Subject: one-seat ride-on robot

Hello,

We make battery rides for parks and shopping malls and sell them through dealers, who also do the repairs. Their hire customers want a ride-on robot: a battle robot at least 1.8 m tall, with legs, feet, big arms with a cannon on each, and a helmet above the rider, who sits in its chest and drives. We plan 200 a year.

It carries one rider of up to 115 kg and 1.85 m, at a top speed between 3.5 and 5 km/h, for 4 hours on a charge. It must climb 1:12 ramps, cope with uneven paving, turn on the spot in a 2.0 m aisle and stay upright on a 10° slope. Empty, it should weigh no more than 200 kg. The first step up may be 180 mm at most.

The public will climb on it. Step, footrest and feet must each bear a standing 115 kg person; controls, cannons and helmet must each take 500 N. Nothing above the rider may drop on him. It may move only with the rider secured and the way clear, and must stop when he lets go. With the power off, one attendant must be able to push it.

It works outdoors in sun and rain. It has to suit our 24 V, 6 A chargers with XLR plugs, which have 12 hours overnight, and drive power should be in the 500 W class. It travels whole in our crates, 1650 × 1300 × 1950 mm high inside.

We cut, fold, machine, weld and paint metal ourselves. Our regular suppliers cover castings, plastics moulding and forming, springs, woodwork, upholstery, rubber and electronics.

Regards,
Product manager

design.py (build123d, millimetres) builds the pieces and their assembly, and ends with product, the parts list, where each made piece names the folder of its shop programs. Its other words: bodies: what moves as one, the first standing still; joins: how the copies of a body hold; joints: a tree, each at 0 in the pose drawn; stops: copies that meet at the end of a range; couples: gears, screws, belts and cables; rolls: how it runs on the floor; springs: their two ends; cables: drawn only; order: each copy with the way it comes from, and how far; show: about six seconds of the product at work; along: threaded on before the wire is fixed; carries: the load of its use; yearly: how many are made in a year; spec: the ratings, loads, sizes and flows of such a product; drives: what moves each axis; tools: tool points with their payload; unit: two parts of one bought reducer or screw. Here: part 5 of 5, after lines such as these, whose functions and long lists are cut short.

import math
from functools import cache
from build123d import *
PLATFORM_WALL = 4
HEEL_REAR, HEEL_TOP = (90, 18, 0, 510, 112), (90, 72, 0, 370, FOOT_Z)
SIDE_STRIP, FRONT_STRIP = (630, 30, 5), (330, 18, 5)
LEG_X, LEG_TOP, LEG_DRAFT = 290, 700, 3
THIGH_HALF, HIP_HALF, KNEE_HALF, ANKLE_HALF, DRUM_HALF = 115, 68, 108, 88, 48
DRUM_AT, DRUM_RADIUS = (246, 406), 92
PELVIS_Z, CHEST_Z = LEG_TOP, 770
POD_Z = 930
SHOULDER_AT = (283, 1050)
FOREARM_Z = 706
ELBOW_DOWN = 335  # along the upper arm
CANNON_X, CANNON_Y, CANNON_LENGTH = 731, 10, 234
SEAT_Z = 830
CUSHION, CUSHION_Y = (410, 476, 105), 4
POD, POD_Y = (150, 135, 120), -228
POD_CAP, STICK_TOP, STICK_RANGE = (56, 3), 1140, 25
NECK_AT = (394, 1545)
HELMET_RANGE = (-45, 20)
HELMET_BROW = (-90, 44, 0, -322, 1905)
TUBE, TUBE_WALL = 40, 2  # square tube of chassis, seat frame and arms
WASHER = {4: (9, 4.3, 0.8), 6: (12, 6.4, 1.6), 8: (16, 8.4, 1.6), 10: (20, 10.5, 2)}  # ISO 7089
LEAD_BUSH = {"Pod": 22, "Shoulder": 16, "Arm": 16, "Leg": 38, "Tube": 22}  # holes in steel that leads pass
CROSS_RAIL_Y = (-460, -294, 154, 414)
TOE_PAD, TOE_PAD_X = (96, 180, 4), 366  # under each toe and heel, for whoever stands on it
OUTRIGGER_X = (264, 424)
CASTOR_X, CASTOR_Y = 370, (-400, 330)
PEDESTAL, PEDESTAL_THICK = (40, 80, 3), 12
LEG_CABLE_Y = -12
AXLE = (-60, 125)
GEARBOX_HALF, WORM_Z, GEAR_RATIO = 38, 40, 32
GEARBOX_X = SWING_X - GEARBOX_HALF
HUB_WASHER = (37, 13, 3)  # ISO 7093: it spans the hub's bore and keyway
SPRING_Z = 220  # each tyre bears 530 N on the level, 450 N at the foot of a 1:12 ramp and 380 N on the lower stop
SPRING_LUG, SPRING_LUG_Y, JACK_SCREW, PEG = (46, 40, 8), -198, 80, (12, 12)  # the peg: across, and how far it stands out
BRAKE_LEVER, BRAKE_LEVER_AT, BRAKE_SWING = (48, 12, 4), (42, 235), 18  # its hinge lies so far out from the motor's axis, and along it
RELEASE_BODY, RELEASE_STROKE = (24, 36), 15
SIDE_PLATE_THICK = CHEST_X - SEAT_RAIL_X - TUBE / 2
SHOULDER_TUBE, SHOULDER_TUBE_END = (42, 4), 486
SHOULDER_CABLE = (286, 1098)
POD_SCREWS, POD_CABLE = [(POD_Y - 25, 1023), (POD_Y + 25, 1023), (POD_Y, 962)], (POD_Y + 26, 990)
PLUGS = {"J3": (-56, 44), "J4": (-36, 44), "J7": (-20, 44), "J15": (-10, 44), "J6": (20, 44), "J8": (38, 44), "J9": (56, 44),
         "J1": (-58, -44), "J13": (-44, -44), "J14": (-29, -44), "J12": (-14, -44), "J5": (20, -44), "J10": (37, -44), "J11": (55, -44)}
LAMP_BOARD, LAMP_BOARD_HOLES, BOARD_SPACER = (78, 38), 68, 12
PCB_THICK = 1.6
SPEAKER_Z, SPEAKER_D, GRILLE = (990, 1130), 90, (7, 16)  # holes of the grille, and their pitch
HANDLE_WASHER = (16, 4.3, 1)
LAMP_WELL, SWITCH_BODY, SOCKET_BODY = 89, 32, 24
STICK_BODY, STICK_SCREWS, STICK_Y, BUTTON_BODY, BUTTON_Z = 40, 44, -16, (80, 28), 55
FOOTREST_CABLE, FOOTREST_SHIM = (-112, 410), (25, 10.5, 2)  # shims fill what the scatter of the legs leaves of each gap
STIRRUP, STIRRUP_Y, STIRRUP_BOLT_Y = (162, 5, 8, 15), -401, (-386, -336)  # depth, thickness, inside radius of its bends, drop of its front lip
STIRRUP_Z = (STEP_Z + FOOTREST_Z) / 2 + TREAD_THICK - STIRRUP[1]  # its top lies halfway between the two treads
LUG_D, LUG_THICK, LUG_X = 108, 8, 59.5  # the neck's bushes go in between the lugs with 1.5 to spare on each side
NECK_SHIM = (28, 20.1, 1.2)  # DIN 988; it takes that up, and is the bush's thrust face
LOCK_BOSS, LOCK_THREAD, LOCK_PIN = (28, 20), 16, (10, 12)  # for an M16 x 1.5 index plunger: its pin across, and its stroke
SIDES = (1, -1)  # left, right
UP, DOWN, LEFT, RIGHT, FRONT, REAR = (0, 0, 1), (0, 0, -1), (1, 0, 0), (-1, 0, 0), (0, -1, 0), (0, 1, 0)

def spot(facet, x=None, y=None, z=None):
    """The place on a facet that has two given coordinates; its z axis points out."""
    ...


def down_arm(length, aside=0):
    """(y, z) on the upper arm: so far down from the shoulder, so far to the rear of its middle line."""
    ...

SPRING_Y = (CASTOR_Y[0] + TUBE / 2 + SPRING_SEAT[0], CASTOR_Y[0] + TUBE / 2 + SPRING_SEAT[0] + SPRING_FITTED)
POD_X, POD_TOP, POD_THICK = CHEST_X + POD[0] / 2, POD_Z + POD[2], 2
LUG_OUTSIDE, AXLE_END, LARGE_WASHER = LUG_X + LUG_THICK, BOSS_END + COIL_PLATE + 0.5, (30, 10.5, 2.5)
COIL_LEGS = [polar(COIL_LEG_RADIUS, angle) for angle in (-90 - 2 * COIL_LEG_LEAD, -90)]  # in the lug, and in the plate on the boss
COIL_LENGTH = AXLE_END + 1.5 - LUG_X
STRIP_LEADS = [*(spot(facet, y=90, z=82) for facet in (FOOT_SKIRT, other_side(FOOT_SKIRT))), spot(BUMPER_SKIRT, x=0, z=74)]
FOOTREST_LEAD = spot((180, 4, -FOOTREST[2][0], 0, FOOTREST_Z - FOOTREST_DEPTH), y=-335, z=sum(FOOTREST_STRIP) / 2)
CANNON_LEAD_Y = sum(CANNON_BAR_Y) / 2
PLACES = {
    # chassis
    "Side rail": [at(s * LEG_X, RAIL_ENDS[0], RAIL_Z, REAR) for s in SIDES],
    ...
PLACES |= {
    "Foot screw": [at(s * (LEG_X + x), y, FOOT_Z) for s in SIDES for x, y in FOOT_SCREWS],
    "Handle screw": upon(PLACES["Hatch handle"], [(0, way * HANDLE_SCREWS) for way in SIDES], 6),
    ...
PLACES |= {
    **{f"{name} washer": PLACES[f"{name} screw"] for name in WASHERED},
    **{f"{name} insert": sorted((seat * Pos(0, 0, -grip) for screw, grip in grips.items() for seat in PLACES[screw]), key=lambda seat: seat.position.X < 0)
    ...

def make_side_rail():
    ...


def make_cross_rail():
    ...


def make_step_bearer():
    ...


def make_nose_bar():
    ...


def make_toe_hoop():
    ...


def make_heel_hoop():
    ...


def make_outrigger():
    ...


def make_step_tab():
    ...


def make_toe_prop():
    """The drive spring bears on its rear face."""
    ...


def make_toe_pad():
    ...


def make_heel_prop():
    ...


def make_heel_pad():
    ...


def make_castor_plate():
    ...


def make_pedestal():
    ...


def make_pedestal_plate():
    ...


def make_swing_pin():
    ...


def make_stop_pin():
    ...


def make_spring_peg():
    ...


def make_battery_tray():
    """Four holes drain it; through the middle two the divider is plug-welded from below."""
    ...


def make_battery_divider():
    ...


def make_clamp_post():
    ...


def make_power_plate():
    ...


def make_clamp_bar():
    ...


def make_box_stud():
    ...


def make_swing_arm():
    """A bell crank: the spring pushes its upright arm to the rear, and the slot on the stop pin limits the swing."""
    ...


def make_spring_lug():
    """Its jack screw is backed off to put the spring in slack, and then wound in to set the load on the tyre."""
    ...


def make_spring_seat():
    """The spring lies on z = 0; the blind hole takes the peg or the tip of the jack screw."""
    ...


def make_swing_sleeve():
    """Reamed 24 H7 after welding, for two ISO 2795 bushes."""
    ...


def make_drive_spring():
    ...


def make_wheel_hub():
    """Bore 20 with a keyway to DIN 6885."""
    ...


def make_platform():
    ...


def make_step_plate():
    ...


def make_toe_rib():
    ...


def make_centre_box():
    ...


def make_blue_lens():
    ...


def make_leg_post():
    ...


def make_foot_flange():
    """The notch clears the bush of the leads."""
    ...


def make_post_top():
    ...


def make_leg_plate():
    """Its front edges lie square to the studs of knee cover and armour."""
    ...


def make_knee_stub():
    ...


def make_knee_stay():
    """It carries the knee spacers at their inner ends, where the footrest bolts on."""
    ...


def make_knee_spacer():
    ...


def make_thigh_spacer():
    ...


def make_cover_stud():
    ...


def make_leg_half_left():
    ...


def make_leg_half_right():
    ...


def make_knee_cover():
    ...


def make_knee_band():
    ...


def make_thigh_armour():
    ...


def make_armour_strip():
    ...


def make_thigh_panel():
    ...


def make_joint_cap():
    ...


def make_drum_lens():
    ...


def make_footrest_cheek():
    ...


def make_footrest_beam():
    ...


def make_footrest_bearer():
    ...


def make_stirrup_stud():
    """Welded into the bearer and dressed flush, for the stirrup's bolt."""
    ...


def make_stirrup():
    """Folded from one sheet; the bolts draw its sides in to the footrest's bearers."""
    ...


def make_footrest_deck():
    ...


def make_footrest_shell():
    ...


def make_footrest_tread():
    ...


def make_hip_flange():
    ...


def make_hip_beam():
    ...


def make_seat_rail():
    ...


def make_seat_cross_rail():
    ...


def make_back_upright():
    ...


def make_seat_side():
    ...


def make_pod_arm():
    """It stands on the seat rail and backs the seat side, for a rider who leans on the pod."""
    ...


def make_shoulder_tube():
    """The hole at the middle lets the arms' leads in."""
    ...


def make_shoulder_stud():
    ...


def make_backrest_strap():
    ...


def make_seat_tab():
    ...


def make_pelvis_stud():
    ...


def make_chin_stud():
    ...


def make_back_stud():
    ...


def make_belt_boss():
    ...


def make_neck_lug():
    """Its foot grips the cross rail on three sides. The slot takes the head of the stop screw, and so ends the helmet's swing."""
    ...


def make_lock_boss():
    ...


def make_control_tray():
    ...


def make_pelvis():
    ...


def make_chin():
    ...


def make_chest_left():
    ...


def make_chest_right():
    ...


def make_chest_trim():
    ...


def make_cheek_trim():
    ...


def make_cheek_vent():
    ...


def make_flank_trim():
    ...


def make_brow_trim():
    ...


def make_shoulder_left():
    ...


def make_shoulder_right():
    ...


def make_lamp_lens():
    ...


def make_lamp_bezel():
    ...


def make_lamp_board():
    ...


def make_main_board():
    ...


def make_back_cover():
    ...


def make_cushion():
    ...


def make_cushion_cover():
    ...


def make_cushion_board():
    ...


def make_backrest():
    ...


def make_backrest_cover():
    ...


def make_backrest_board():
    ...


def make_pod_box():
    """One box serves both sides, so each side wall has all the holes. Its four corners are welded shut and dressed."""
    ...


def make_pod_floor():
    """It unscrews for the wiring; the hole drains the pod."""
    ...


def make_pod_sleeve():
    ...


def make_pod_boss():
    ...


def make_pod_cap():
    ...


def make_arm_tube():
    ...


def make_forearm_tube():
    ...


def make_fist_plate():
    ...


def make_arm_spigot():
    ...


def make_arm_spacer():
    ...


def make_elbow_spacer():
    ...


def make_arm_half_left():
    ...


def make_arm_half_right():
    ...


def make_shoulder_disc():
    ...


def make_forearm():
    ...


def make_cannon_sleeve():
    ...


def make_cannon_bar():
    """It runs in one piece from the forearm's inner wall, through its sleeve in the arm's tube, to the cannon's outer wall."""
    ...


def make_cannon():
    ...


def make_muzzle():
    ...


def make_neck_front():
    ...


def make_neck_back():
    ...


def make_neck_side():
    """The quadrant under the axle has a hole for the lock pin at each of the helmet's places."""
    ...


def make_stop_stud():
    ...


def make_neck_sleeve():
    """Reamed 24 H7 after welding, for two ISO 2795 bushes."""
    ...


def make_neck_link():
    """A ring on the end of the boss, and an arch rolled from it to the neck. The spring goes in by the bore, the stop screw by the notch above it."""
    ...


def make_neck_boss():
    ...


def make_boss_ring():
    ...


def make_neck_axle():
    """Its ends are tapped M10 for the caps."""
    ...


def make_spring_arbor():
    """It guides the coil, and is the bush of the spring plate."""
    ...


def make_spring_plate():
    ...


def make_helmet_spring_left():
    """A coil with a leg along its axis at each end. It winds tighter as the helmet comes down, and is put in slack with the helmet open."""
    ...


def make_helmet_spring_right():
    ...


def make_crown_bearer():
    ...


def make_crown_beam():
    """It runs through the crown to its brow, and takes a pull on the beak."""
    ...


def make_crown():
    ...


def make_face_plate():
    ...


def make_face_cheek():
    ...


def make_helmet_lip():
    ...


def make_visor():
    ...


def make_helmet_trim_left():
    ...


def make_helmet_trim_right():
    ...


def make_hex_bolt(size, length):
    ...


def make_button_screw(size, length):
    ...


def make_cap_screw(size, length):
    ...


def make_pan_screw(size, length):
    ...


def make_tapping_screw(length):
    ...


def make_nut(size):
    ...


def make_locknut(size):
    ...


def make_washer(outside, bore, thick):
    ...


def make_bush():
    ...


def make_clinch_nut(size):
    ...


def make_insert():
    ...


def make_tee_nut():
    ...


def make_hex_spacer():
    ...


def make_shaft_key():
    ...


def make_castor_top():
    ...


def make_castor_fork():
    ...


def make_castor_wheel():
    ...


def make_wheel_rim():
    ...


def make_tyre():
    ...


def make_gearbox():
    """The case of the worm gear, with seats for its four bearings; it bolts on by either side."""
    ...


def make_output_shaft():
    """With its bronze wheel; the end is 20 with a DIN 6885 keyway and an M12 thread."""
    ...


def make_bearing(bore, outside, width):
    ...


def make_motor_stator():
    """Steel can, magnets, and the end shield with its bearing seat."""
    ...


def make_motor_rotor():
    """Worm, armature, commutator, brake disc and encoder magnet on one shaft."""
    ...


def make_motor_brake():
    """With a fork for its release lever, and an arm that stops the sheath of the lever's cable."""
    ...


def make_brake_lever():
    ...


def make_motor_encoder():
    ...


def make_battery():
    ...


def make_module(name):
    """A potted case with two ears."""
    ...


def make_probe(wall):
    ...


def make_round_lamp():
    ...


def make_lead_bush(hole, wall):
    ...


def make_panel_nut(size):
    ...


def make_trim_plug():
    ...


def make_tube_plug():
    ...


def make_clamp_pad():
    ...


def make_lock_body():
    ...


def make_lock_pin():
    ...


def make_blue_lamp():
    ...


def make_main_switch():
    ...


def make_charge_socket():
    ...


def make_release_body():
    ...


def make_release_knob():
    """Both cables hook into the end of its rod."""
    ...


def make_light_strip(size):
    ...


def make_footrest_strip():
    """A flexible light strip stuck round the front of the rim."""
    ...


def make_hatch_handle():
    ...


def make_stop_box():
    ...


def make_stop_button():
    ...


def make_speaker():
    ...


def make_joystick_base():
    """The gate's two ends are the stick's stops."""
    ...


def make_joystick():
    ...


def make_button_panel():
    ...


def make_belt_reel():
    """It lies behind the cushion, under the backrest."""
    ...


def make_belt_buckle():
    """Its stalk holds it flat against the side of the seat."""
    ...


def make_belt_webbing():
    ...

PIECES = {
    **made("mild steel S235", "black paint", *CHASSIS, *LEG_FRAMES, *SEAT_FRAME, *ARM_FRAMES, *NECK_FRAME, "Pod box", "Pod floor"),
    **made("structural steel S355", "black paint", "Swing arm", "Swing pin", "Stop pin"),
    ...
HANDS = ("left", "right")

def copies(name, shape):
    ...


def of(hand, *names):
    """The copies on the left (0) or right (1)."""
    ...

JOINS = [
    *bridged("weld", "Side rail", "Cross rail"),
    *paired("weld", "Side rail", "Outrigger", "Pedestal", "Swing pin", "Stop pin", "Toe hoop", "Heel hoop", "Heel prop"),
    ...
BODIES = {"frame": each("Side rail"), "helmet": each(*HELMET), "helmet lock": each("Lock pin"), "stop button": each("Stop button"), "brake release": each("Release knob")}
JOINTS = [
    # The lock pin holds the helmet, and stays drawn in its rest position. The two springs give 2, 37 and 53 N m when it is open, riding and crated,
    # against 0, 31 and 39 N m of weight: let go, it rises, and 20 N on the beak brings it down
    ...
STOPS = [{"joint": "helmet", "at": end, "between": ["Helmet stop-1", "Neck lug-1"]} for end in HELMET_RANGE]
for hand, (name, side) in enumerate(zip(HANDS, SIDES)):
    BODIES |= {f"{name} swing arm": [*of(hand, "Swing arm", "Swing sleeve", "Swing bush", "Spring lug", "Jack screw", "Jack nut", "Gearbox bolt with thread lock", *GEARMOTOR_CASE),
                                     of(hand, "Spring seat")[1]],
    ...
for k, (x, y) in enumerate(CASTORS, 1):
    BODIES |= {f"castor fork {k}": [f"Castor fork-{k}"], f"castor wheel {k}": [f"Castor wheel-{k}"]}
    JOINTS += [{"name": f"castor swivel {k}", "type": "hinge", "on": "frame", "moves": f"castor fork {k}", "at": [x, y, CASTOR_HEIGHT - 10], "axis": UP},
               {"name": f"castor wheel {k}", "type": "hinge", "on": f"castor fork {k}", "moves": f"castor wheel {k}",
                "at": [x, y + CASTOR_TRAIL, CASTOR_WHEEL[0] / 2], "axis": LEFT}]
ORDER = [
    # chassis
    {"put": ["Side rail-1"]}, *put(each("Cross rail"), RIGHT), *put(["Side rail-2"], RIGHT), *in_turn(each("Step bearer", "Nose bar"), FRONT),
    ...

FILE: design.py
# ================================================================ wiring
#
# Rails
#   24 V, 50 A   two batteries in series > 50 A fuse > main switch > contactor > motor driver > batteries, in 6 mm2
#   24 V, 10 A   main switch > 10 A fuse > converter > minus bar (two-core supply lead, up the left leg)
#   24 V, 6 A    charging socket > 10 A fuse > batteries; its third pin inhibits the motor driver, by a second core of the return lead
#   12 V, 4 A    converter > main board J1 > contactor coil, lights, sound module, receiver, card reader, probe module
#    5 V, 0.1 A  regulator on the main board > controller, joysticks, keypads
# Loads and inputs                          driver or input                               cable
#   motors, each 12 A rated, 30 A peak      motor driver, channels A and B                motor leads, 2 x 2.5 mm2
#   brakes, each 0.4 A                      motor driver, brake outputs                   brake leads
#   encoders                                motor driver, Hall inputs                     encoder leads
#   motor driver's set speeds               main board J6                                 signal trunk, up the left leg
#   stop button and brake release switch    in series with the contactor's coil, on J5    stop leads, down the right leg; release lead
#   stop button's second contact            main board J15                                stop sense lead
#   joysticks and keypads                   main board J3, J4                             pod leads
#   belt switch                             main board J7                                 belt lead
#   six probes                              probe module, main board J8                   probe leads, probe trunk
#   card reader, receiver, sound module     main board J9, J10, J11                       a lead each; speaker leads from the sound module
#   shoulder lamp boards                    main board J12                                shoulder leads
#   base, leg and footrest lights           main board J13, light junction                light trunk, light leads
#   disc and muzzle lamps                   main board J14                                arm leads, through the shoulder tube
# A stop latches: once J15 has opened, the controller keeps the coil off until the attendant's remote starts the ride again with both sticks centred
# A lost lead stops the drives: the driver pulls its own enable input down, and a stick counts only while its two outputs lie within 0.5 to 4.5 V and add up to 5 V
# The harness is tied to the frame every 150 mm, and has a keyed plug and a loop at each shell that comes off; ties, plugs and loops are left out

def cable(diameter, *corners, finish="black rubber", first="frame", last=("frame",)):
    """Straight runs from corner to corner, with bends of a little over three diameters; first and last name the bodies that carry its ends."""
    points = [Vector(corner) for corner in corners]
    ways = [(end - start).normalized() for start, end in zip(points, points[1:])]
    stations = [(points[0], ways[0])]
    for point, come, go in zip(points[1:], ways, ways[1:]):
        turn = math.radians(come.get_angle(go))
        reach = max(3.4 * diameter * math.tan(turn / 2), 2 * diameter)
        stations += [(point - come * reach, come), (point + go * reach, go)]
    bodies = [first, *["frame"] * (len(stations) - len(last)), *last]
    through = [[body, [round(v, 2) for v in point], [round(v, 3) for v in way]] for body, (point, way) in zip(bodies, (*stations, (points[-1], ways[-1])))]
    return {"d": diameter, "finish": finish, "through": through}


def sided(side, *corners):
    return [(side * x, y, z) for x, y, z in corners]


def behind(name, copy, depth, lead=24):
    """The last two corners of a lead that runs into the back of a part."""
    return [tuple((PLACES[name][copy] * Pos(0, 0, -z)).position) for z in (depth + lead, depth)]


def up_leg(side, slot, low, high):
    """From under a foot, through the pedestal plate and up the leg; slot is the place in the plate's hole."""
    x, y = LEG_X + slot[0], LEG_CABLE_Y + slot[1]
    return sided(side, (220, y, low), (x, y, low), (x, y, high))


def plug(name, y, aside=0):
    """The last two corners of a lead that runs into a plug on the main board from so far back."""
    x, top, z = (PLACES["Main board"][0] * Pos(*PLUGS[name], PCB_THICK)).position
    return [(x + aside, y, z), (x + aside, top, z)]


def to_tray(y, z, end):
    """From the pelvis, over the hip beam and behind the seat, to the last corners."""
    x, back = end[0][:2]
    return [(x, y, z), (x, y, 800), (x, 270, 800), (x, 270, 872), (x, back, 872), *end]


def from_seat(side, z, end):
    """From beside the cushion, across behind it, to the last corners."""
    x, back = end[0][:2]
    return [(side * 213, 291, z), (x, 291, z), (x, back, z), *end]


RED = "red plastic"
# The flank probes' leads are tied behind the rear outriggers and follow the skirt, outside the swing of the drives
FLANK_LEAD = [(x, CASTOR_Y[1] + TUBE / 2 + 6, 165) for x in (OUTRIGGER_X[0] - 4, OUTRIGGER_X[1] + 14)]
CABLES = [
    # battery leads
    cable(6, (62, -93, 242), (40, -50, 256), (-40, 66, 256), (-62, 109, 242), finish=RED),
    cable(6, (62, 109, 243), (62, 329, 243), (62, 329, 178), finish=RED),
    cable(6, (-62, -93, 242), (-84, -50, 252), (-84, 150, 252), (-50, 205, 240), (-50, 205, 184)),
    cable(6, (52, 342, 166), (52, 366, 166), (48, 366, 210), (48, 395, 211), finish=RED),
    cable(6, (32, 408, 212), (-22, 408, 190), (-22, 357, 190), finish=RED),
    cable(6, (-40, 301, 208), (-40, 256, 208), (-40, 256, 184), finish=RED),
    cable(4, (-44, 405, 214), (-44, 384, 224), (40, 329, 224), (40, 329, 178), finish=RED),
    cable(4, (-52, 405, 214), (-52, 384, 232), (-60, 205, 232), (-60, 205, 184)),
    cable(4, (64, 408, 214), (90, 408, 214), (74, 308, 214), (74, 308, 178), finish=RED),
    cable(4, (30, 278, 168), (30, 298, 168)),
    # supply lead, signal trunk, probe trunk, light trunk, stop leads
    cable(6, (80, 303, 152), (220, 296, 152), *up_leg(1, (9, -7), 190, 722),
          *to_tray(-19, 722, [(-120, 396, 1268), (-120, 337.5, 1268)]), finish=RED),
    cable(7, (75, 268, 152), (208, 268, 152), *up_leg(1, (-9, -5), 208, 738), *to_tray(-17, 738, plug("J6", 396))),
    cable(5, (78, 376, 153), (232, 376, 153), *up_leg(1, (-9, 6), 224, 752), *to_tray(-6, 752, plug("J8", 396))),
    cable(6, (-78, 377, 153), (-214, 377, 153), *up_leg(-1, (9, -7), 190, 738), *to_tray(-19, 738, plug("J13", 420))),
    cable(4, (-62, 301, 170), (-62, 286, 152), (-208, 286, 152), *up_leg(-1, (-9, -8), 208, 722), (-2.5, -20, 722), (-2.5, -95, 722), (-2.5, -95, PELVIS_Z)),
    cable(4, (2.5, -95, PELVIS_Z), (2.5, -95, 730), *to_tray(-60, 730, plug("J5", 420))),
    cable(3, (0, -91.8, PELVIS_Z), (0, -91.8, 716), *to_tray(-40, 716, plug("J15", 408))),
    cable(3, (-69, 348, 149), (-112, 348, 149), (-112, 348, 80), (0, 395, 70), tuple((PLACES["Release body"][0] * Pos(0, -10, -RELEASE_BODY[1])).position)),
    # probes
    cable(3, (78, 398, 152), (180, 398, 152), (200, 440, 152), *behind("Base probe", 1, 18)),
    cable(3, (40, 403, 151), (40, 440, 151), (-200, 440, 151), *behind("Base probe", 4, 18)),
    cable(3, (78, 390, 153), (240, 390, 153), *sided(1, *FLANK_LEAD), *behind("Base probe", 0, 18, 16)),
    cable(3, (30, 403, 155), (30, 428, 155), (-240, 428, 155), *sided(-1, *FLANK_LEAD), *behind("Base probe", 3, 18, 16)),
    *(cable(3, (78, 368 - 6 * k, 156), (148 - 8 * k, 368 - 6 * k, 156), (148 - 8 * k, -322, 158), (80 - 8 * k, -380, 84), (185 * side, -560, 84), *behind("Base probe", 2 + 3 * k, 18))
      for k, side in enumerate(SIDES)),
    # lights in base, legs and footrest
    cable(3, (-78, 384, 154), (-228, 384, 154), (-228, 280, 150), (-465, 280, 147), (-500, 180, 140), (-510, 90, 82), tuple(STRIP_LEADS[1].position)),
    cable(3, (-40, 399, 145), (-40, 412, 145), (228, 412, 145), (228, 280, 147), (465, 280, 147), (500, 180, 140), (510, 90, 82), tuple(STRIP_LEADS[0].position)),
    cable(3, (-78, 370, 154), (-130, 370, 154), (-130, 300, 147), (-120, -328, 148), (-60, -380, 80), (0, -690, 74), tuple(STRIP_LEADS[2].position)),
    cable(3, (-78, 365, 156), (-93, 365, 156), (-93, 270, 156), (-93, 240, 196), (-93, -296, 214), (-56, -300, 214), (-56, -323.7, 214)),
    cable(3, (-38, -323.7, 214), (-38, -309, 214), (38, -309, 214), (38, -323.7, 214)),
    cable(3, (-78, 390, 154), (-240, 390, 154), *up_leg(-1, (-9, 8), 238, 330), (-250, 30, 350), (-250, 116, 350), (-288, 122, 360), *behind("Drum lamp", 3, 14)),
    cable(3, (-50, 399, 145), (-50, 420, 145), (214, 420, 145), (214, 400, 190), *up_leg(1, (-6, 13), 176, 330), (250, 30, 350), (250, 116, 350), (288, 122, 360), *behind("Drum lamp", 1, 14)),
    *(cable(3, *sided(side, (LEG_X - DRUM_HALF + 12, DRUM_AT[0], DRUM_AT[1] + 10), (LEG_X + DRUM_HALF - 12, DRUM_AT[0], DRUM_AT[1] + 10))) for side in SIDES),
    cable(3, (-78, 395, 149), (-246, 395, 149), *up_leg(-1, (-9, 0), 224, 400), (-240, *FOOTREST_CABLE), (-166, *FOOTREST_CABLE),
          (-166, -142, 460), (-112, -168, 460), (-106, -168, 515), (-106, -310, 524), (-190, -335, 524), tuple(FOOTREST_LEAD.position)),
    # behind the seat
    cable(5, (-90, 337.5, 1268), (-90, 376, 1268), *plug("J1", 376)),
    cable(4, (-90, 327.5, 1196), (-90, 408, 1196), *plug("J11", 408)),
    cable(3, (-100, 323.5, 1130), (-100, 388, 1130), *plug("J10", 388)),
    *(cable(3, (-112 - 8 * k, 327.5, 1186), (-112 - 8 * k, 380, 1186), (-10, 414, z), (-10, 440, z)) for k, z in enumerate(SPEAKER_Z)),
    cable(4, (200, 290, PELVIS_Z), (200, 290, 735), (126, 270, 735), (126, 270, 872), (126, 396, 872), *plug("J9", 396)),
    cable(4, (214, 140, 975), (214, 225, 900), *from_seat(1, 900, plug("J7", 396))),
]
for hand, side in enumerate(SIDES):
    swing, lamp_lead = f"{HANDS[hand]} swing arm", down_arm(0, -12)
    CABLES += [
        # motor, brake and encoder leads, with a loop for the swing
        cable(8, *sided(side, (75, 196, 152), (200, 196, 152), (215, 235, 240), (GEARBOX_X - 50, 145, 215), (GEARBOX_X - 27, 145, 192)), last=[swing] * 3),
        cable(3, *sided(side, (75, 208, 152), (205, 208, 152), (230, 250, 230), (GEARBOX_X, 175, 216), (GEARBOX_X, 175, 200)), last=[swing] * 3),
        cable(4, *sided(side, (75, 216, 152), (215, 216, 152), (250, 262, 205), (GEARBOX_X, 226, 175), (GEARBOX_X, 204, 165)), last=[swing] * 3),
        # Bowden cable from the release knob to the brake lever
        cable(5, tuple((PLACES["Release knob"][0] * Pos(-3 * side, 0, -RELEASE_BODY[1])).position), *sided(side, (3, 380, 77), (200, 330, 84), (250, 300, 190), (420, 292, 200)),
              *sided(side, *((GEARBOX_X + BRAKE_LEVER_AT[0] + BRAKE_LEVER[0], y, AXLE[1] + WORM_Z) for y in (240, AXLE[0] + BRAKE_LEVER_AT[1] + BRAKE_LEVER[1] / 2))),
              first="brake release", last=[swing, swing, f"{HANDS[hand]} brake lever"]),
        # pod lead and keypad lead
        cable(5, *sided(side, (283, -231, 1012), (250, *POD_CABLE), (200, *POD_CABLE), (210, POD_CABLE[0], 935), (210, POD_CABLE[0], 838)),
              *from_seat(side, 838, plug(("J4", "J3")[hand], 396))),
        cable(3, *sided(side, (POD_X, POD_Y + STICK_Y, POD_TOP - 45), (POD_X, POD_Y + STICK_Y, POD_Z + BUTTON_Z), (POD_X, POD_Y - POD[1] / 2 + 15, POD_Z + BUTTON_Z))),
        # shoulder lead, arm lead and muzzle lead
        cable(4, *reversed(plug("J12", 368, 2.5 * side)), *sided(side, (70, 368, 1081), (70, 288, 1081), (185, *SHOULDER_CABLE), (452, *SHOULDER_CABLE), (452, 190, 1215)),
              *behind("Lamp board", hand, 0, 30)),
        cable(4, *reversed(plug("J14", 382, 2.5 * side)), *sided(side, (2.5, 382, SHOULDER_AT[1]), (2.5, 291.5, SHOULDER_AT[1]), (200, 291.5, SHOULDER_AT[1])),
              *behind("Disc lamp", hand, 14, 120)),
        cable(4, *sided(side, (598, *lamp_lead), (580, *lamp_lead), (580, *down_arm(46, -22)), (580, *down_arm(ELBOW_DOWN, -24)), (572, 8, 744), (556, -10, 729), (556, -66, 729),
                        (582, CANNON_LEAD_Y, 729), (615, CANNON_LEAD_Y, FOREARM_Z), (690, CANNON_LEAD_Y, FOREARM_Z), (CANNON_X, -104, 728), (CANNON_X, -208, 716))),
    ]


# ================================================================ the robot

if __name__ == "__main__":
    assembly = Compound(children=[
        *copies("Side rail", make_side_rail()),  # Side rail
        *copies("Cross rail", make_cross_rail()),  # Cross rail
        *copies("Step bearer", make_step_bearer()),  # Step bearer
        *copies("Nose bar", make_nose_bar()),  # Nose bar
        *copies("Toe hoop", make_toe_hoop()),  # Toe hoop
        *copies("Heel hoop", make_heel_hoop()),  # Heel hoop
        *copies("Step tab", make_step_tab()),  # Step tab
        *copies("Outrigger", make_outrigger()),  # Outrigger
        *copies("Toe prop", make_toe_prop()),  # Toe prop
        *copies("Toe pad", make_toe_pad()),  # Toe pad
        *copies("Heel prop", make_heel_prop()),  # Heel prop
        *copies("Heel pad", make_heel_pad()),  # Heel pad
        *copies("Castor plate", make_castor_plate()),  # Castor plate
        *copies("Pedestal", make_pedestal()),  # Pedestal
        *copies("Pedestal plate", make_pedestal_plate()),  # Pedestal plate
        *copies("Leg lead bush", make_lead_bush(LEAD_BUSH["Leg"], PEDESTAL_THICK)),  # Leg lead bush
        *copies("Swing pin", make_swing_pin()),  # Swing pin
        *copies("Stop pin", make_stop_pin()),  # Stop pin
        *copies("Spring peg", make_spring_peg()),  # Spring peg
        *copies("Battery tray", make_battery_tray()),  # Battery tray
        *copies("Battery divider", make_battery_divider()),  # Battery divider
        *copies("Clamp post", make_clamp_post()),  # Clamp post
        *copies("Power plate", make_power_plate()),  # Power plate
        *copies("Castor top", make_castor_top()),  # Castor top
        *copies("Castor fork", make_castor_fork()),  # Castor fork
        *copies("Castor wheel", make_castor_wheel()),  # Castor wheel
        *copies("Castor bolt with thread lock", make_hex_bolt(8, 12)),  # Castor bolt with thread lock
        *copies("Swing arm", make_swing_arm()),  # Swing arm
        *copies("Swing sleeve", make_swing_sleeve()),  # Swing sleeve
        *copies("Swing bush", make_bush()),  # Swing bush
        *copies("Swing washer", make_washer(*LARGE_WASHER)),  # Swing washer
        *copies("Swing screw with thread lock", make_hex_bolt(10, 20)),  # Swing screw with thread lock
        *copies("Spring lug", make_spring_lug()),  # Spring lug
        *copies("Spring seat", make_spring_seat()),  # Spring seat
        *copies("Jack screw", make_hex_bolt(12, JACK_SCREW)),  # Jack screw
        *copies("Jack nut", make_nut(12)),  # Jack nut
        *copies("Drive spring", make_drive_spring()),  # Drive spring
        *copies("Gearbox", make_gearbox()),  # Gearbox
        *copies("Output shaft", make_output_shaft()),  # Output shaft
        *copies("Output bearing", make_bearing(25, 47, 12)),  # Output bearing
        *copies("Motor stator", make_motor_stator()),  # Motor stator
        *copies("Motor rotor", make_motor_rotor()),  # Motor rotor
        *copies("Motor brake", make_motor_brake()),  # Motor brake
        *copies("Brake lever", make_brake_lever()),  # Brake lever
        *copies("Motor encoder", make_motor_encoder()),  # Motor encoder
        *copies("Rotor bearing", make_bearing(12, 28, 8)),  # Rotor bearing
        *copies("Gearbox bolt with thread lock", make_hex_bolt(8, 20)),  # Gearbox bolt with thread lock
        *copies("Shaft key", make_shaft_key()),  # Shaft key
        *copies("Wheel hub", make_wheel_hub()),  # Wheel hub
        *copies("Hub washer", make_washer(*HUB_WASHER)),  # Hub washer
        *copies("Hub nut", make_locknut(12)),  # Hub nut
        *copies("Wheel rim", make_wheel_rim()),  # Wheel rim
        *copies("Tyre", make_tyre()),  # Tyre
        *copies("Wheel bolt with thread lock", make_hex_bolt(8, 16)),  # Wheel bolt with thread lock
        *copies("Battery", make_battery()),  # Battery
        *copies("Clamp bar", make_clamp_bar()),  # Clamp bar
        *copies("Clamp pad", make_clamp_pad()),  # Clamp pad
        *copies("Box stud", make_box_stud()),  # Box stud
        *copies("Clamp bolt", make_hex_bolt(8, 20)),  # Clamp bolt
        *copies("Platform", make_platform()),  # Platform
        *copies("Step plate", make_step_plate()),  # Step plate
        *copies("Step screw", make_button_screw(6, 16)),  # Step screw
        *copies("Toe rib", make_toe_rib()),  # Toe rib
        *copies("Side strip", make_light_strip(SIDE_STRIP)),  # Side strip
        *copies("Front strip", make_light_strip(FRONT_STRIP)),  # Front strip
        *copies("Base probe", make_probe(PLATFORM_WALL)),  # Base probe
        *copies("Release body", make_release_body()),  # Release body
        *copies("Release knob", make_release_knob()),  # Release knob
        *copies("Release nut", make_panel_nut(RELEASE_BODY[0])),  # Release nut
        *copies("Centre box", make_centre_box()),  # Centre box
        *copies("Box screw", Pos(0, 0, WASHER[6][2]) * make_button_screw(6, 16)),  # Box screw
        *copies("Hatch handle", make_hatch_handle()),  # Hatch handle
        *copies("Blue lens", make_blue_lens()),  # Blue lens
        *copies("Main switch", make_main_switch()),  # Main switch
        *copies("Charge socket", make_charge_socket()),  # Charge socket
        *copies("Leg post", make_leg_post()),  # Leg post
        *copies("Foot flange", make_foot_flange()),  # Foot flange
        *copies("Post top", make_post_top()),  # Post top
        *copies("Foot bolt with thread lock", make_hex_bolt(12, 20)),  # Foot bolt with thread lock
        *copies("Hip bolt with thread lock", make_hex_bolt(12, 20)),  # Hip bolt with thread lock
        *copies("Leg plate", make_leg_plate()),  # Leg plate
        *copies("Knee spacer", make_knee_spacer()),  # Knee spacer
        *copies("Knee stub", make_knee_stub()),  # Knee stub
        *copies("Knee stay", make_knee_stay()),  # Knee stay
        *copies("Thigh spacer", make_thigh_spacer()),  # Thigh spacer
        *copies("Thigh screw", Pos(0, 0, WASHER[8][2]) * make_button_screw(8, 16)),  # Thigh screw
        *copies("Leg half left", make_leg_half_left()),  # Leg half left
        *copies("Leg half right", make_leg_half_right()),  # Leg half right
        *copies("Knee cover", make_knee_cover()),  # Knee cover
        *copies("Thigh armour", make_thigh_armour()),  # Thigh armour
        *copies("Thigh panel", make_thigh_panel()),  # Thigh panel
        *copies("Knee cap", make_joint_cap()),  # Knee cap
        *copies("Drum lens", make_drum_lens()),  # Drum lens
        *copies("Footrest cheek", make_footrest_cheek()),  # Footrest cheek
        *copies("Footrest shim", make_washer(*FOOTREST_SHIM)),  # Footrest shim
        *copies("Footrest beam", make_footrest_beam()),  # Footrest beam
        *copies("Footrest bearer", make_footrest_bearer()),  # Footrest bearer
        *copies("Bearer plug", make_tube_plug()),  # Bearer plug
        *copies("Footrest deck", make_footrest_deck()),  # Footrest deck
        *copies("Stirrup stud", make_stirrup_stud()),  # Stirrup stud
        *copies("Stirrup", make_stirrup()),  # Stirrup
        *copies("Stirrup bolt", make_hex_bolt(8, 16)),  # Stirrup bolt
        *copies("Footrest shell", make_footrest_shell()),  # Footrest shell
        *copies("Footrest strip", make_footrest_strip()),  # Footrest strip
        *copies("Footrest tread", make_footrest_tread()),  # Footrest tread
        *copies("Tread screw", make_button_screw(6, 20)),  # Tread screw
        *copies("Tread nut", make_locknut(6)),  # Tread nut
        *copies("Footrest bolt with thread lock", make_hex_bolt(10, 25)),  # Footrest bolt with thread lock
        *copies("Hip flange", make_hip_flange()),  # Hip flange
        *copies("Hip beam", make_hip_beam()),  # Hip beam
        *copies("Seat rail", make_seat_rail()),  # Seat rail
        *copies("Seat cross rail", make_seat_cross_rail()),  # Seat cross rail
        *copies("Back upright", make_back_upright()),  # Back upright
        *copies("Upright plug", make_tube_plug()),  # Upright plug
        *copies("Pod arm", make_pod_arm()),  # Pod arm
        *copies("Seat side", make_seat_side()),  # Seat side
        *copies("Shoulder tube", make_shoulder_tube()),  # Shoulder tube
        *copies("Tube lead bush", make_lead_bush(LEAD_BUSH["Tube"], SHOULDER_TUBE[1])),  # Tube lead bush
        *copies("Shoulder stud", make_shoulder_stud()),  # Shoulder stud
        *copies("Backrest strap", make_backrest_strap()),  # Backrest strap
        *copies("Seat tab", make_seat_tab()),  # Seat tab
        *copies("Pelvis stud", make_pelvis_stud()),  # Pelvis stud
        *copies("Chin stud", make_chin_stud()),  # Chin stud
        *copies("Back stud", make_back_stud()),  # Back stud
        *copies("Belt boss", make_belt_boss()),  # Belt boss
        *copies("Neck lug", make_neck_lug()),  # Neck lug
        *copies("Lock boss", make_lock_boss()),  # Lock boss
        *copies("Lock body", make_lock_body()),  # Lock body
        *copies("Lock pin", make_lock_pin()),  # Lock pin
        *copies("Control tray", make_control_tray()),  # Control tray
        *copies("Pelvis", make_pelvis()),  # Pelvis
        *copies("Pelvis screw", Pos(0, 0, WASHER[8][2]) * make_button_screw(8, 16)),  # Pelvis screw
        *copies("Stop box", make_stop_box()),  # Stop box
        *copies("Stop button", make_stop_button()),  # Stop button
        *copies("Chin", make_chin()),  # Chin
        *copies("Chin screw", Pos(0, 0, WASHER[8][2]) * make_button_screw(8, 16)),  # Chin screw
        *copies("Chest left", make_chest_left()),  # Chest left
        *copies("Chest right", make_chest_right()),  # Chest right
        *copies("Shoulder left", make_shoulder_left()),  # Shoulder left
        *copies("Shoulder right", make_shoulder_right()),  # Shoulder right
        *copies("Back cover", make_back_cover()),  # Back cover
        *copies("Chest screw", make_pan_screw(4, 8)),  # Chest screw
        *copies("Chest trim", make_chest_trim()),  # Chest trim
        *copies("Brow trim", make_brow_trim()),  # Brow trim
        *copies("Chest trim screw", make_pan_screw(4, 12)),  # Chest trim screw
        *copies("Brow trim screw", make_pan_screw(4, 12)),  # Brow trim screw
        *copies("Cheek trim", make_cheek_trim()),  # Cheek trim
        *copies("Cheek trim screw", make_pan_screw(4, 12)),  # Cheek trim screw
        *copies("Cheek vent", make_cheek_vent()),  # Cheek vent
        *copies("Cheek vent screw", make_pan_screw(4, 12)),  # Cheek vent screw
        *copies("Flank trim", make_flank_trim()),  # Flank trim
        *copies("Flank trim screw", make_pan_screw(4, 12)),  # Flank trim screw
        *copies("Shoulder screw", Pos(0, 0, WASHER[8][2]) * make_button_screw(8, 20)),  # Shoulder screw
        *copies("Lamp lens", make_lamp_lens()),  # Lamp lens
        *copies("Lamp bezel", make_lamp_bezel()),  # Lamp bezel
        *copies("Bezel screw", make_pan_screw(4, 12)),  # Bezel screw
        *copies("Lamp spacer", make_hex_spacer()),  # Lamp spacer
        *copies("Lamp spacer screw", make_pan_screw(3, 12)),  # Lamp spacer screw
        *copies("Lamp board", make_lamp_board()),  # Lamp board
        *copies("Lamp board screw", make_pan_screw(3, 6)),  # Lamp board screw
        *copies("Back screw", Pos(0, 0, WASHER[8][2]) * make_button_screw(8, 16)),  # Back screw
        *copies("Speaker", make_speaker()),  # Speaker
        *copies("Main board", make_main_board()),  # Main board
        *copies("Board standoff", make_washer(4.2, 3, BOARD_SPACER)),  # Board standoff
        *copies("Board screw", make_pan_screw(3, 6)),  # Board screw
        *copies("Motor driver", make_module("Motor driver")),  # Motor driver
        *copies("Contactor", make_module("Contactor")),  # Contactor
        *copies("Main fuse", make_module("Main fuse")),  # Main fuse
        *copies("Probe module", make_module("Probe module")),  # Probe module
        *copies("Light junction", make_module("Light junction")),  # Light junction
        *copies("Converter", make_module("Converter")),  # Converter
        *copies("Sound module", make_module("Sound module")),  # Sound module
        *copies("Radio receiver", make_module("Radio receiver")),  # Radio receiver
        *copies("Card reader", make_module("Card reader")),  # Card reader
        *copies("Cushion", make_cushion()),  # Cushion
        *copies("Cushion cover", make_cushion_cover()),  # Cushion cover
        *copies("Cushion board", make_cushion_board()),  # Cushion board
        *copies("Cushion nut", make_tee_nut()),  # Cushion nut
        *copies("Cushion screw", make_button_screw(6, 16)),  # Cushion screw
        *copies("Backrest", make_backrest()),  # Backrest
        *copies("Backrest cover", make_backrest_cover()),  # Backrest cover
        *copies("Backrest board", make_backrest_board()),  # Backrest board
        *copies("Backrest nut", make_tee_nut()),  # Backrest nut
        *copies("Backrest screw", make_button_screw(6, 16)),  # Backrest screw
        *copies("Belt reel", make_belt_reel()),  # Belt reel
        *copies("Belt webbing", make_belt_webbing()),  # Belt webbing
        *copies("Belt buckle", make_belt_buckle()),  # Belt buckle
        *copies("Belt washer", make_washer(*WASHER[10])),  # Belt washer
        *copies("Belt bolt with thread lock", make_hex_bolt(10, 16)),  # Belt bolt with thread lock
        *copies("Pod box", make_pod_box()),  # Pod box
        *copies("Pod floor", make_pod_floor()),  # Pod floor
        *copies("Pod floor screw", make_tapping_screw(9.5)),  # Pod floor screw
        *copies("Pod nut", make_clinch_nut(6)),  # Pod nut
        *copies("Pod cap nut", make_clinch_nut(6)),  # Pod cap nut
        *copies("Pod screw", make_button_screw(6, 16)),  # Pod screw
        *copies("Pod sleeve", make_pod_sleeve()),  # Pod sleeve
        *copies("Pod lead bush", make_lead_bush(LEAD_BUSH["Pod"], SIDE_PLATE_THICK + POD_THICK)),  # Pod lead bush
        *copies("Shoulder lead bush", make_lead_bush(LEAD_BUSH["Shoulder"], SIDE_PLATE_THICK)),  # Shoulder lead bush
        *copies("Pod boss", make_pod_boss()),  # Pod boss
        *copies("Pod cap", make_pod_cap()),  # Pod cap
        *copies("Pod cap screw", Pos(0, 0, WASHER[6][2]) * make_cap_screw(6, 70)),  # Pod cap screw
        *copies("Joystick base", make_joystick_base()),  # Joystick base
        *copies("Joystick", make_joystick()),  # Joystick
        *copies("Button panel", make_button_panel()),  # Button panel
        *copies("Arm tube", make_arm_tube()),  # Arm tube
        *copies("Forearm tube", make_forearm_tube()),  # Forearm tube
        *copies("Fist plate", make_fist_plate()),  # Fist plate
        *copies("Arm spigot", make_arm_spigot()),  # Arm spigot
        *copies("Arm lead bush", make_lead_bush(LEAD_BUSH["Arm"], TUBE_WALL)),  # Arm lead bush
        *copies("Spigot bolt", make_hex_bolt(10, 55)),  # Spigot bolt
        *copies("Spigot nut", make_locknut(10)),  # Spigot nut
        *copies("Arm spacer", make_arm_spacer()),  # Arm spacer
        *copies("Elbow spacer", make_elbow_spacer()),  # Elbow spacer
        *copies("Arm half left", make_arm_half_left()),  # Arm half left
        *copies("Arm half right", make_arm_half_right()),  # Arm half right
        *copies("Arm screw", Pos(0, 0, WASHER[8][2]) * make_button_screw(8, 16)),  # Arm screw
        *copies("Shoulder disc", make_shoulder_disc()),  # Shoulder disc
        *copies("Disc screw", Pos(0, 0, WASHER[8][2]) * make_button_screw(8, 20)),  # Disc screw
        *copies("Elbow cap", make_joint_cap()),  # Elbow cap
        *copies("Forearm", make_forearm()),  # Forearm
        *copies("Fist screw", Pos(0, 0, WASHER[6][2]) * make_button_screw(6, 16)),  # Fist screw
        *copies("Cannon sleeve", make_cannon_sleeve()),  # Cannon sleeve
        *copies("Cannon bar", make_cannon_bar()),  # Cannon bar
        *copies("Forearm screw", Pos(0, 0, WASHER[8][2]) * make_button_screw(8, 20)),  # Forearm screw
        *copies("Cannon", make_cannon()),  # Cannon
        *copies("Cannon screw", Pos(0, 0, WASHER[8][2]) * make_button_screw(8, 20)),  # Cannon screw
        *copies("Muzzle", make_muzzle()),  # Muzzle
        *copies("Neck side", make_neck_side()),  # Neck side
        *copies("Neck front", make_neck_front()),  # Neck front
        *copies("Neck back", make_neck_back()),  # Neck back
        *copies("Neck sleeve", make_neck_sleeve()),  # Neck sleeve
        *copies("Neck bush", make_bush()),  # Neck bush
        *copies("Neck shim", make_washer(*NECK_SHIM)),  # Neck shim
        *copies("Neck link", make_neck_link()),  # Neck link
        *copies("Neck boss", make_neck_boss()),  # Neck boss
        *copies("Boss ring", make_boss_ring()),  # Boss ring
        *copies("Neck axle", make_neck_axle()),  # Neck axle
        *copies("Spring arbor", make_spring_arbor()),  # Spring arbor
        *copies("Helmet spring left", make_helmet_spring_left()),  # Helmet spring left
        *copies("Helmet spring right", make_helmet_spring_right()),  # Helmet spring right
        *copies("Spring plate", make_spring_plate()),  # Spring plate
        *copies("Spring plate screw", make_button_screw(6, 12)),  # Spring plate screw
        *copies("Stop stud", make_stop_stud()),  # Stop stud
        *copies("Helmet stop washer", make_washer(*WASHER[8])),  # Helmet stop washer
        *copies("Helmet stop", make_cap_screw(8, 16)),  # Helmet stop
        *copies("Axle washer", make_washer(*LARGE_WASHER)),  # Axle washer
        *copies("Neck cap", make_joint_cap()),  # Neck cap
        *copies("Crown bearer", make_crown_bearer()),  # Crown bearer
        *copies("Crown beam", make_crown_beam()),  # Crown beam
        *copies("Crown plate", make_fist_plate()),  # Crown plate
        *copies("Tongue screw", Pos(0, 0, WASHER[4][2]) * make_pan_screw(4, 10)),  # Tongue screw
        *copies("Crown", make_crown()),  # Crown
        *copies("Face plate", make_face_plate()),  # Face plate
        *copies("Face cheek", make_face_cheek()),  # Face cheek
        *copies("Helmet lip", make_helmet_lip()),  # Helmet lip
        *copies("Visor", make_visor()),  # Visor
        *copies("Visor screw", Pos(0, 0, WASHER[4][2]) * make_pan_screw(4, 10)),  # Visor screw
        *copies("Helmet trim left", make_helmet_trim_left()),  # Helmet trim left
        *copies("Helmet trim right", make_helmet_trim_right()),  # Helmet trim right
        *copies("Trim screw", make_pan_screw(4, 8)),  # Trim screw
        *copies("Foot screw", Pos(0, 0, WASHER[6][2]) * make_button_screw(6, 16)),  # Foot screw
        *copies("Handle screw", make_pan_screw(4, 16)),  # Handle screw
        *copies("Lens screw", make_pan_screw(4, 12)),  # Lens screw
        *copies("Blue lamp", make_blue_lamp()),  # Blue lamp
        *copies("Knee band", make_knee_band()),  # Knee band
        *copies("Knee screw", Pos(0, 0, WASHER[8][2]) * make_button_screw(8, 16)),  # Knee screw
        *copies("Knee stud", make_cover_stud()),  # Knee stud
        *copies("Armour screw", Pos(0, 0, WASHER[8][2]) * make_button_screw(8, 16)),  # Armour screw
        *copies("Armour stud", make_cover_stud()),  # Armour stud
        *copies("Armour strip", make_armour_strip()),  # Armour strip
        *copies("Knee cap screw", Pos(0, 0, WASHER[10][2]) * make_button_screw(10, 20)),  # Knee cap screw
        *copies("Elbow cap screw", Pos(0, 0, WASHER[10][2]) * make_button_screw(10, 20)),  # Elbow cap screw
        *copies("Neck cap screw", Pos(0, 0, WASHER[10][2]) * make_button_screw(10, 20)),  # Neck cap screw
        *copies("Drum lamp", make_round_lamp()),  # Drum lamp
        *copies("Disc lamp", make_round_lamp()),  # Disc lamp
        *copies("Muzzle lamp", make_round_lamp()),  # Muzzle lamp
        *copies("Muzzle screw", make_pan_screw(4, 8)),  # Muzzle screw
        *copies("Joystick screw", make_pan_screw(4, 10)),  # Joystick screw
        *copies("Joystick nut", make_clinch_nut(4)),  # Joystick nut
        *copies("Speaker screw", make_pan_screw(4, 12)),  # Speaker screw
        *copies("Speaker nut", make_locknut(4)),  # Speaker nut
        *copies("Stop screw", make_tapping_screw(13)),  # Stop screw
        *copies("Crown screw", Pos(0, 0, WASHER[6][2]) * make_button_screw(6, 16)),  # Crown screw
        *copies("Face screw", make_pan_screw(4, 12)),  # Face screw
        *copies("Trim plug", make_trim_plug()),  # Trim plug
        *copies("Lip screw", make_pan_screw(4, 12)),  # Lip screw
        *copies("Motor driver screw", make_tapping_screw(9.5)),  # Motor driver screw
        *copies("Contactor screw", make_tapping_screw(9.5)),  # Contactor screw
        *copies("Main fuse screw", make_tapping_screw(9.5)),  # Main fuse screw
        *copies("Probe module screw", make_tapping_screw(9.5)),  # Probe module screw
        *copies("Light junction screw", make_tapping_screw(9.5)),  # Light junction screw
        *copies("Converter screw", make_tapping_screw(9.5)),  # Converter screw
        *copies("Sound module screw", make_tapping_screw(9.5)),  # Sound module screw
        *copies("Radio receiver screw", make_tapping_screw(9.5)),  # Radio receiver screw
        *copies("Card reader screw", make_pan_screw(4, 12)),  # Card reader screw
        *copies("Visor washer", make_washer(*WASHER[4])),  # Visor washer
        *copies("Tongue washer", make_washer(*WASHER[4])),  # Tongue washer
        *copies("Box washer", make_washer(*WASHER[6])),  # Box washer
        *copies("Foot washer", make_washer(*WASHER[6])),  # Foot washer
        *copies("Fist washer", make_washer(*WASHER[6])),  # Fist washer
        *copies("Crown washer", make_washer(*WASHER[6])),  # Crown washer
        *copies("Pod cap washer", make_washer(*WASHER[6])),  # Pod cap washer
        *copies("Thigh washer", make_washer(*WASHER[8])),  # Thigh washer
        *copies("Knee washer", make_washer(*WASHER[8])),  # Knee washer
        *copies("Armour washer", make_washer(*WASHER[8])),  # Armour washer
        *copies("Pelvis washer", make_washer(*WASHER[8])),  # Pelvis washer
        *copies("Chin washer", make_washer(*WASHER[8])),  # Chin washer
        *copies("Back washer", make_washer(*WASHER[8])),  # Back washer
        *copies("Shoulder washer", make_washer(*WASHER[8])),  # Shoulder washer
        *copies("Arm washer", make_washer(*WASHER[8])),  # Arm washer
        *copies("Disc washer", make_washer(*WASHER[8])),  # Disc washer
        *copies("Forearm washer", make_washer(*WASHER[8])),  # Forearm washer
        *copies("Cannon washer", make_washer(*WASHER[8])),  # Cannon washer
        *copies("Knee cap washer", make_washer(*WASHER[10])),  # Knee cap washer
        *copies("Elbow cap washer", make_washer(*WASHER[10])),  # Elbow cap washer
        *copies("Neck cap washer", make_washer(*WASHER[10])),  # Neck cap washer
        *copies("Chest insert", make_insert()),  # Chest insert
        *copies("Shoulder insert", make_insert()),  # Shoulder insert
        *copies("Cannon insert", make_insert()),  # Cannon insert
        *copies("Crown insert", make_insert()),  # Crown insert
        *copies("Handle washer", make_washer(*HANDLE_WASHER)),  # Handle washer
        *copies("Handle nut", make_locknut(4)),  # Handle nut
        *copies("Lens nut", make_locknut(4)),  # Lens nut
        *copies("Card reader nut", make_locknut(4)),  # Card reader nut
        *copies("Switch nut", make_panel_nut(SWITCH_BODY)),  # Switch nut
        *copies("Socket nut", make_panel_nut(SOCKET_BODY)),  # Socket nut
    ])

product = {
    "name": "Ride-on robot Ranger",
    "yearly": 200,
    "pieces": PIECES,
    "bodies": BODIES,

    "joins": JOINS,
    "joints": JOINTS,
    "stops": STOPS,
    "couples": [couple for hand, name in enumerate(HANDS) for couple in (
        {"follows": f"{name} rotor", "drive": f"{name} wheel", "ratio": GEAR_RATIO, "between": of(hand, "Motor rotor", "Output shaft"), "unit": True},
        {"follows": f"{name} brake lever", "drive": "brake release", "ratio": BRAKE_SWING / RELEASE_STROKE, "cable": True})],
    # 230 W at 2850 rpm through 32:1 at 80 % gives 20 N m at 89 rpm: 4.2 km/h. The brakes close without current; with them released by the knob the two-start worms run back, and one person pushes the ride
    "drives": [{"joint": f"{name} wheel", "by": of(hand, "Motor stator", "Motor rotor"), "rated": 20, "peak": 50, "speed": 534, "brake": True}
               for hand, name in enumerate(HANDS)],
    "rolls": {"along": FRONT, "wheels": [*([f"{name} wheel", f"Tyre-{hand + 1}"] for hand, name in enumerate(HANDS)),
                                         *([f"castor wheel {k}", f"Castor wheel-{k}"] for k in range(1, 5))]},
    "springs": [spring for hand, (name, side) in enumerate(zip(HANDS, SIDES)) for spring in (
        {"copy": f"Drive spring-{hand + 1}", "from": ["frame", [side * TOE_PAD_X, SPRING_Y[0], SPRING_Z]], "to": [f"{name} swing arm", [side * TOE_PAD_X, SPRING_Y[1], SPRING_Z]]},
        {"copy": f"Helmet spring {name}-1", "from": ["frame", [side * LUG_X, NECK_AT[0] + COIL_LEGS[0][0], NECK_AT[1] + COIL_LEGS[0][1]]],
         "to": ["helmet", [side * (LUG_X + COIL_LENGTH), NECK_AT[0] + COIL_LEGS[1][0], NECK_AT[1] + COIL_LEGS[1][1]]]})],
    "cables": CABLES,
    "order": ORDER,
    "show": [{"move": {"helmet lock": LOCK_PIN[1]}, "seconds": 0.2}, {"move": {"helmet": HELMET_RANGE[0]}, "seconds": 0.8}, {"move": {"helmet": 0}, "seconds": 0.8},
             {"move": {"helmet lock": 0}, "seconds": 0.2}, {"light": True, "seconds": 0.4},
             {"move": {"left stick": STICK_RANGE, "right stick": STICK_RANGE}, "seconds": 0.3}, {"move": {"roll": 900}, "seconds": 1.5},
             {"move": {"left stick": -STICK_RANGE, "right stick": -STICK_RANGE}, "seconds": 0.4}, {"move": {"roll": 0}, "seconds": 1.3},
             {"move": {"left stick": 0, "right stick": 0}, "seconds": 0.3}],
    "carries": [{"on": ["Cushion-1"], "newtons": 1130}],
    "tools": [{"on": "Cushion-1", "at": [0, CUSHION_Y, SEAT_Z + CUSHION[2]], "payload_kg": 115}],
    "spec": {"grams": 200000, "size": [1630, 1250, None], "volts": 24, "watts": 500, "run_hours": 4, "use": "vehicle, outdoor",
             "loads": [{"on": "Footrest tread-1", "newtons": 1130}, {"on": "Step plate-1", "newtons": 1130},
                       {"on": "Stirrup-1", "newtons": 1130, "at": [0, STIRRUP_Y - STIRRUP[0] / 2, STIRRUP_Z + STIRRUP[1]]},
                       {"on": "Pod box-1", "newtons": 500}, {"on": "Cannon-1", "newtons": 500, "at": [CANNON_X, -200, FOREARM_Z + 73]},
                       {"on": "Crown-1", "newtons": 500, "at": list(spot(HELMET_BROW, x=0, y=-300).position)},
                       {"on": "Platform-1", "newtons": 1130, "at": list(spot(HEEL_TOP, x=LEG_X, y=CROSS_RAIL_Y[3]).position)}]},
}
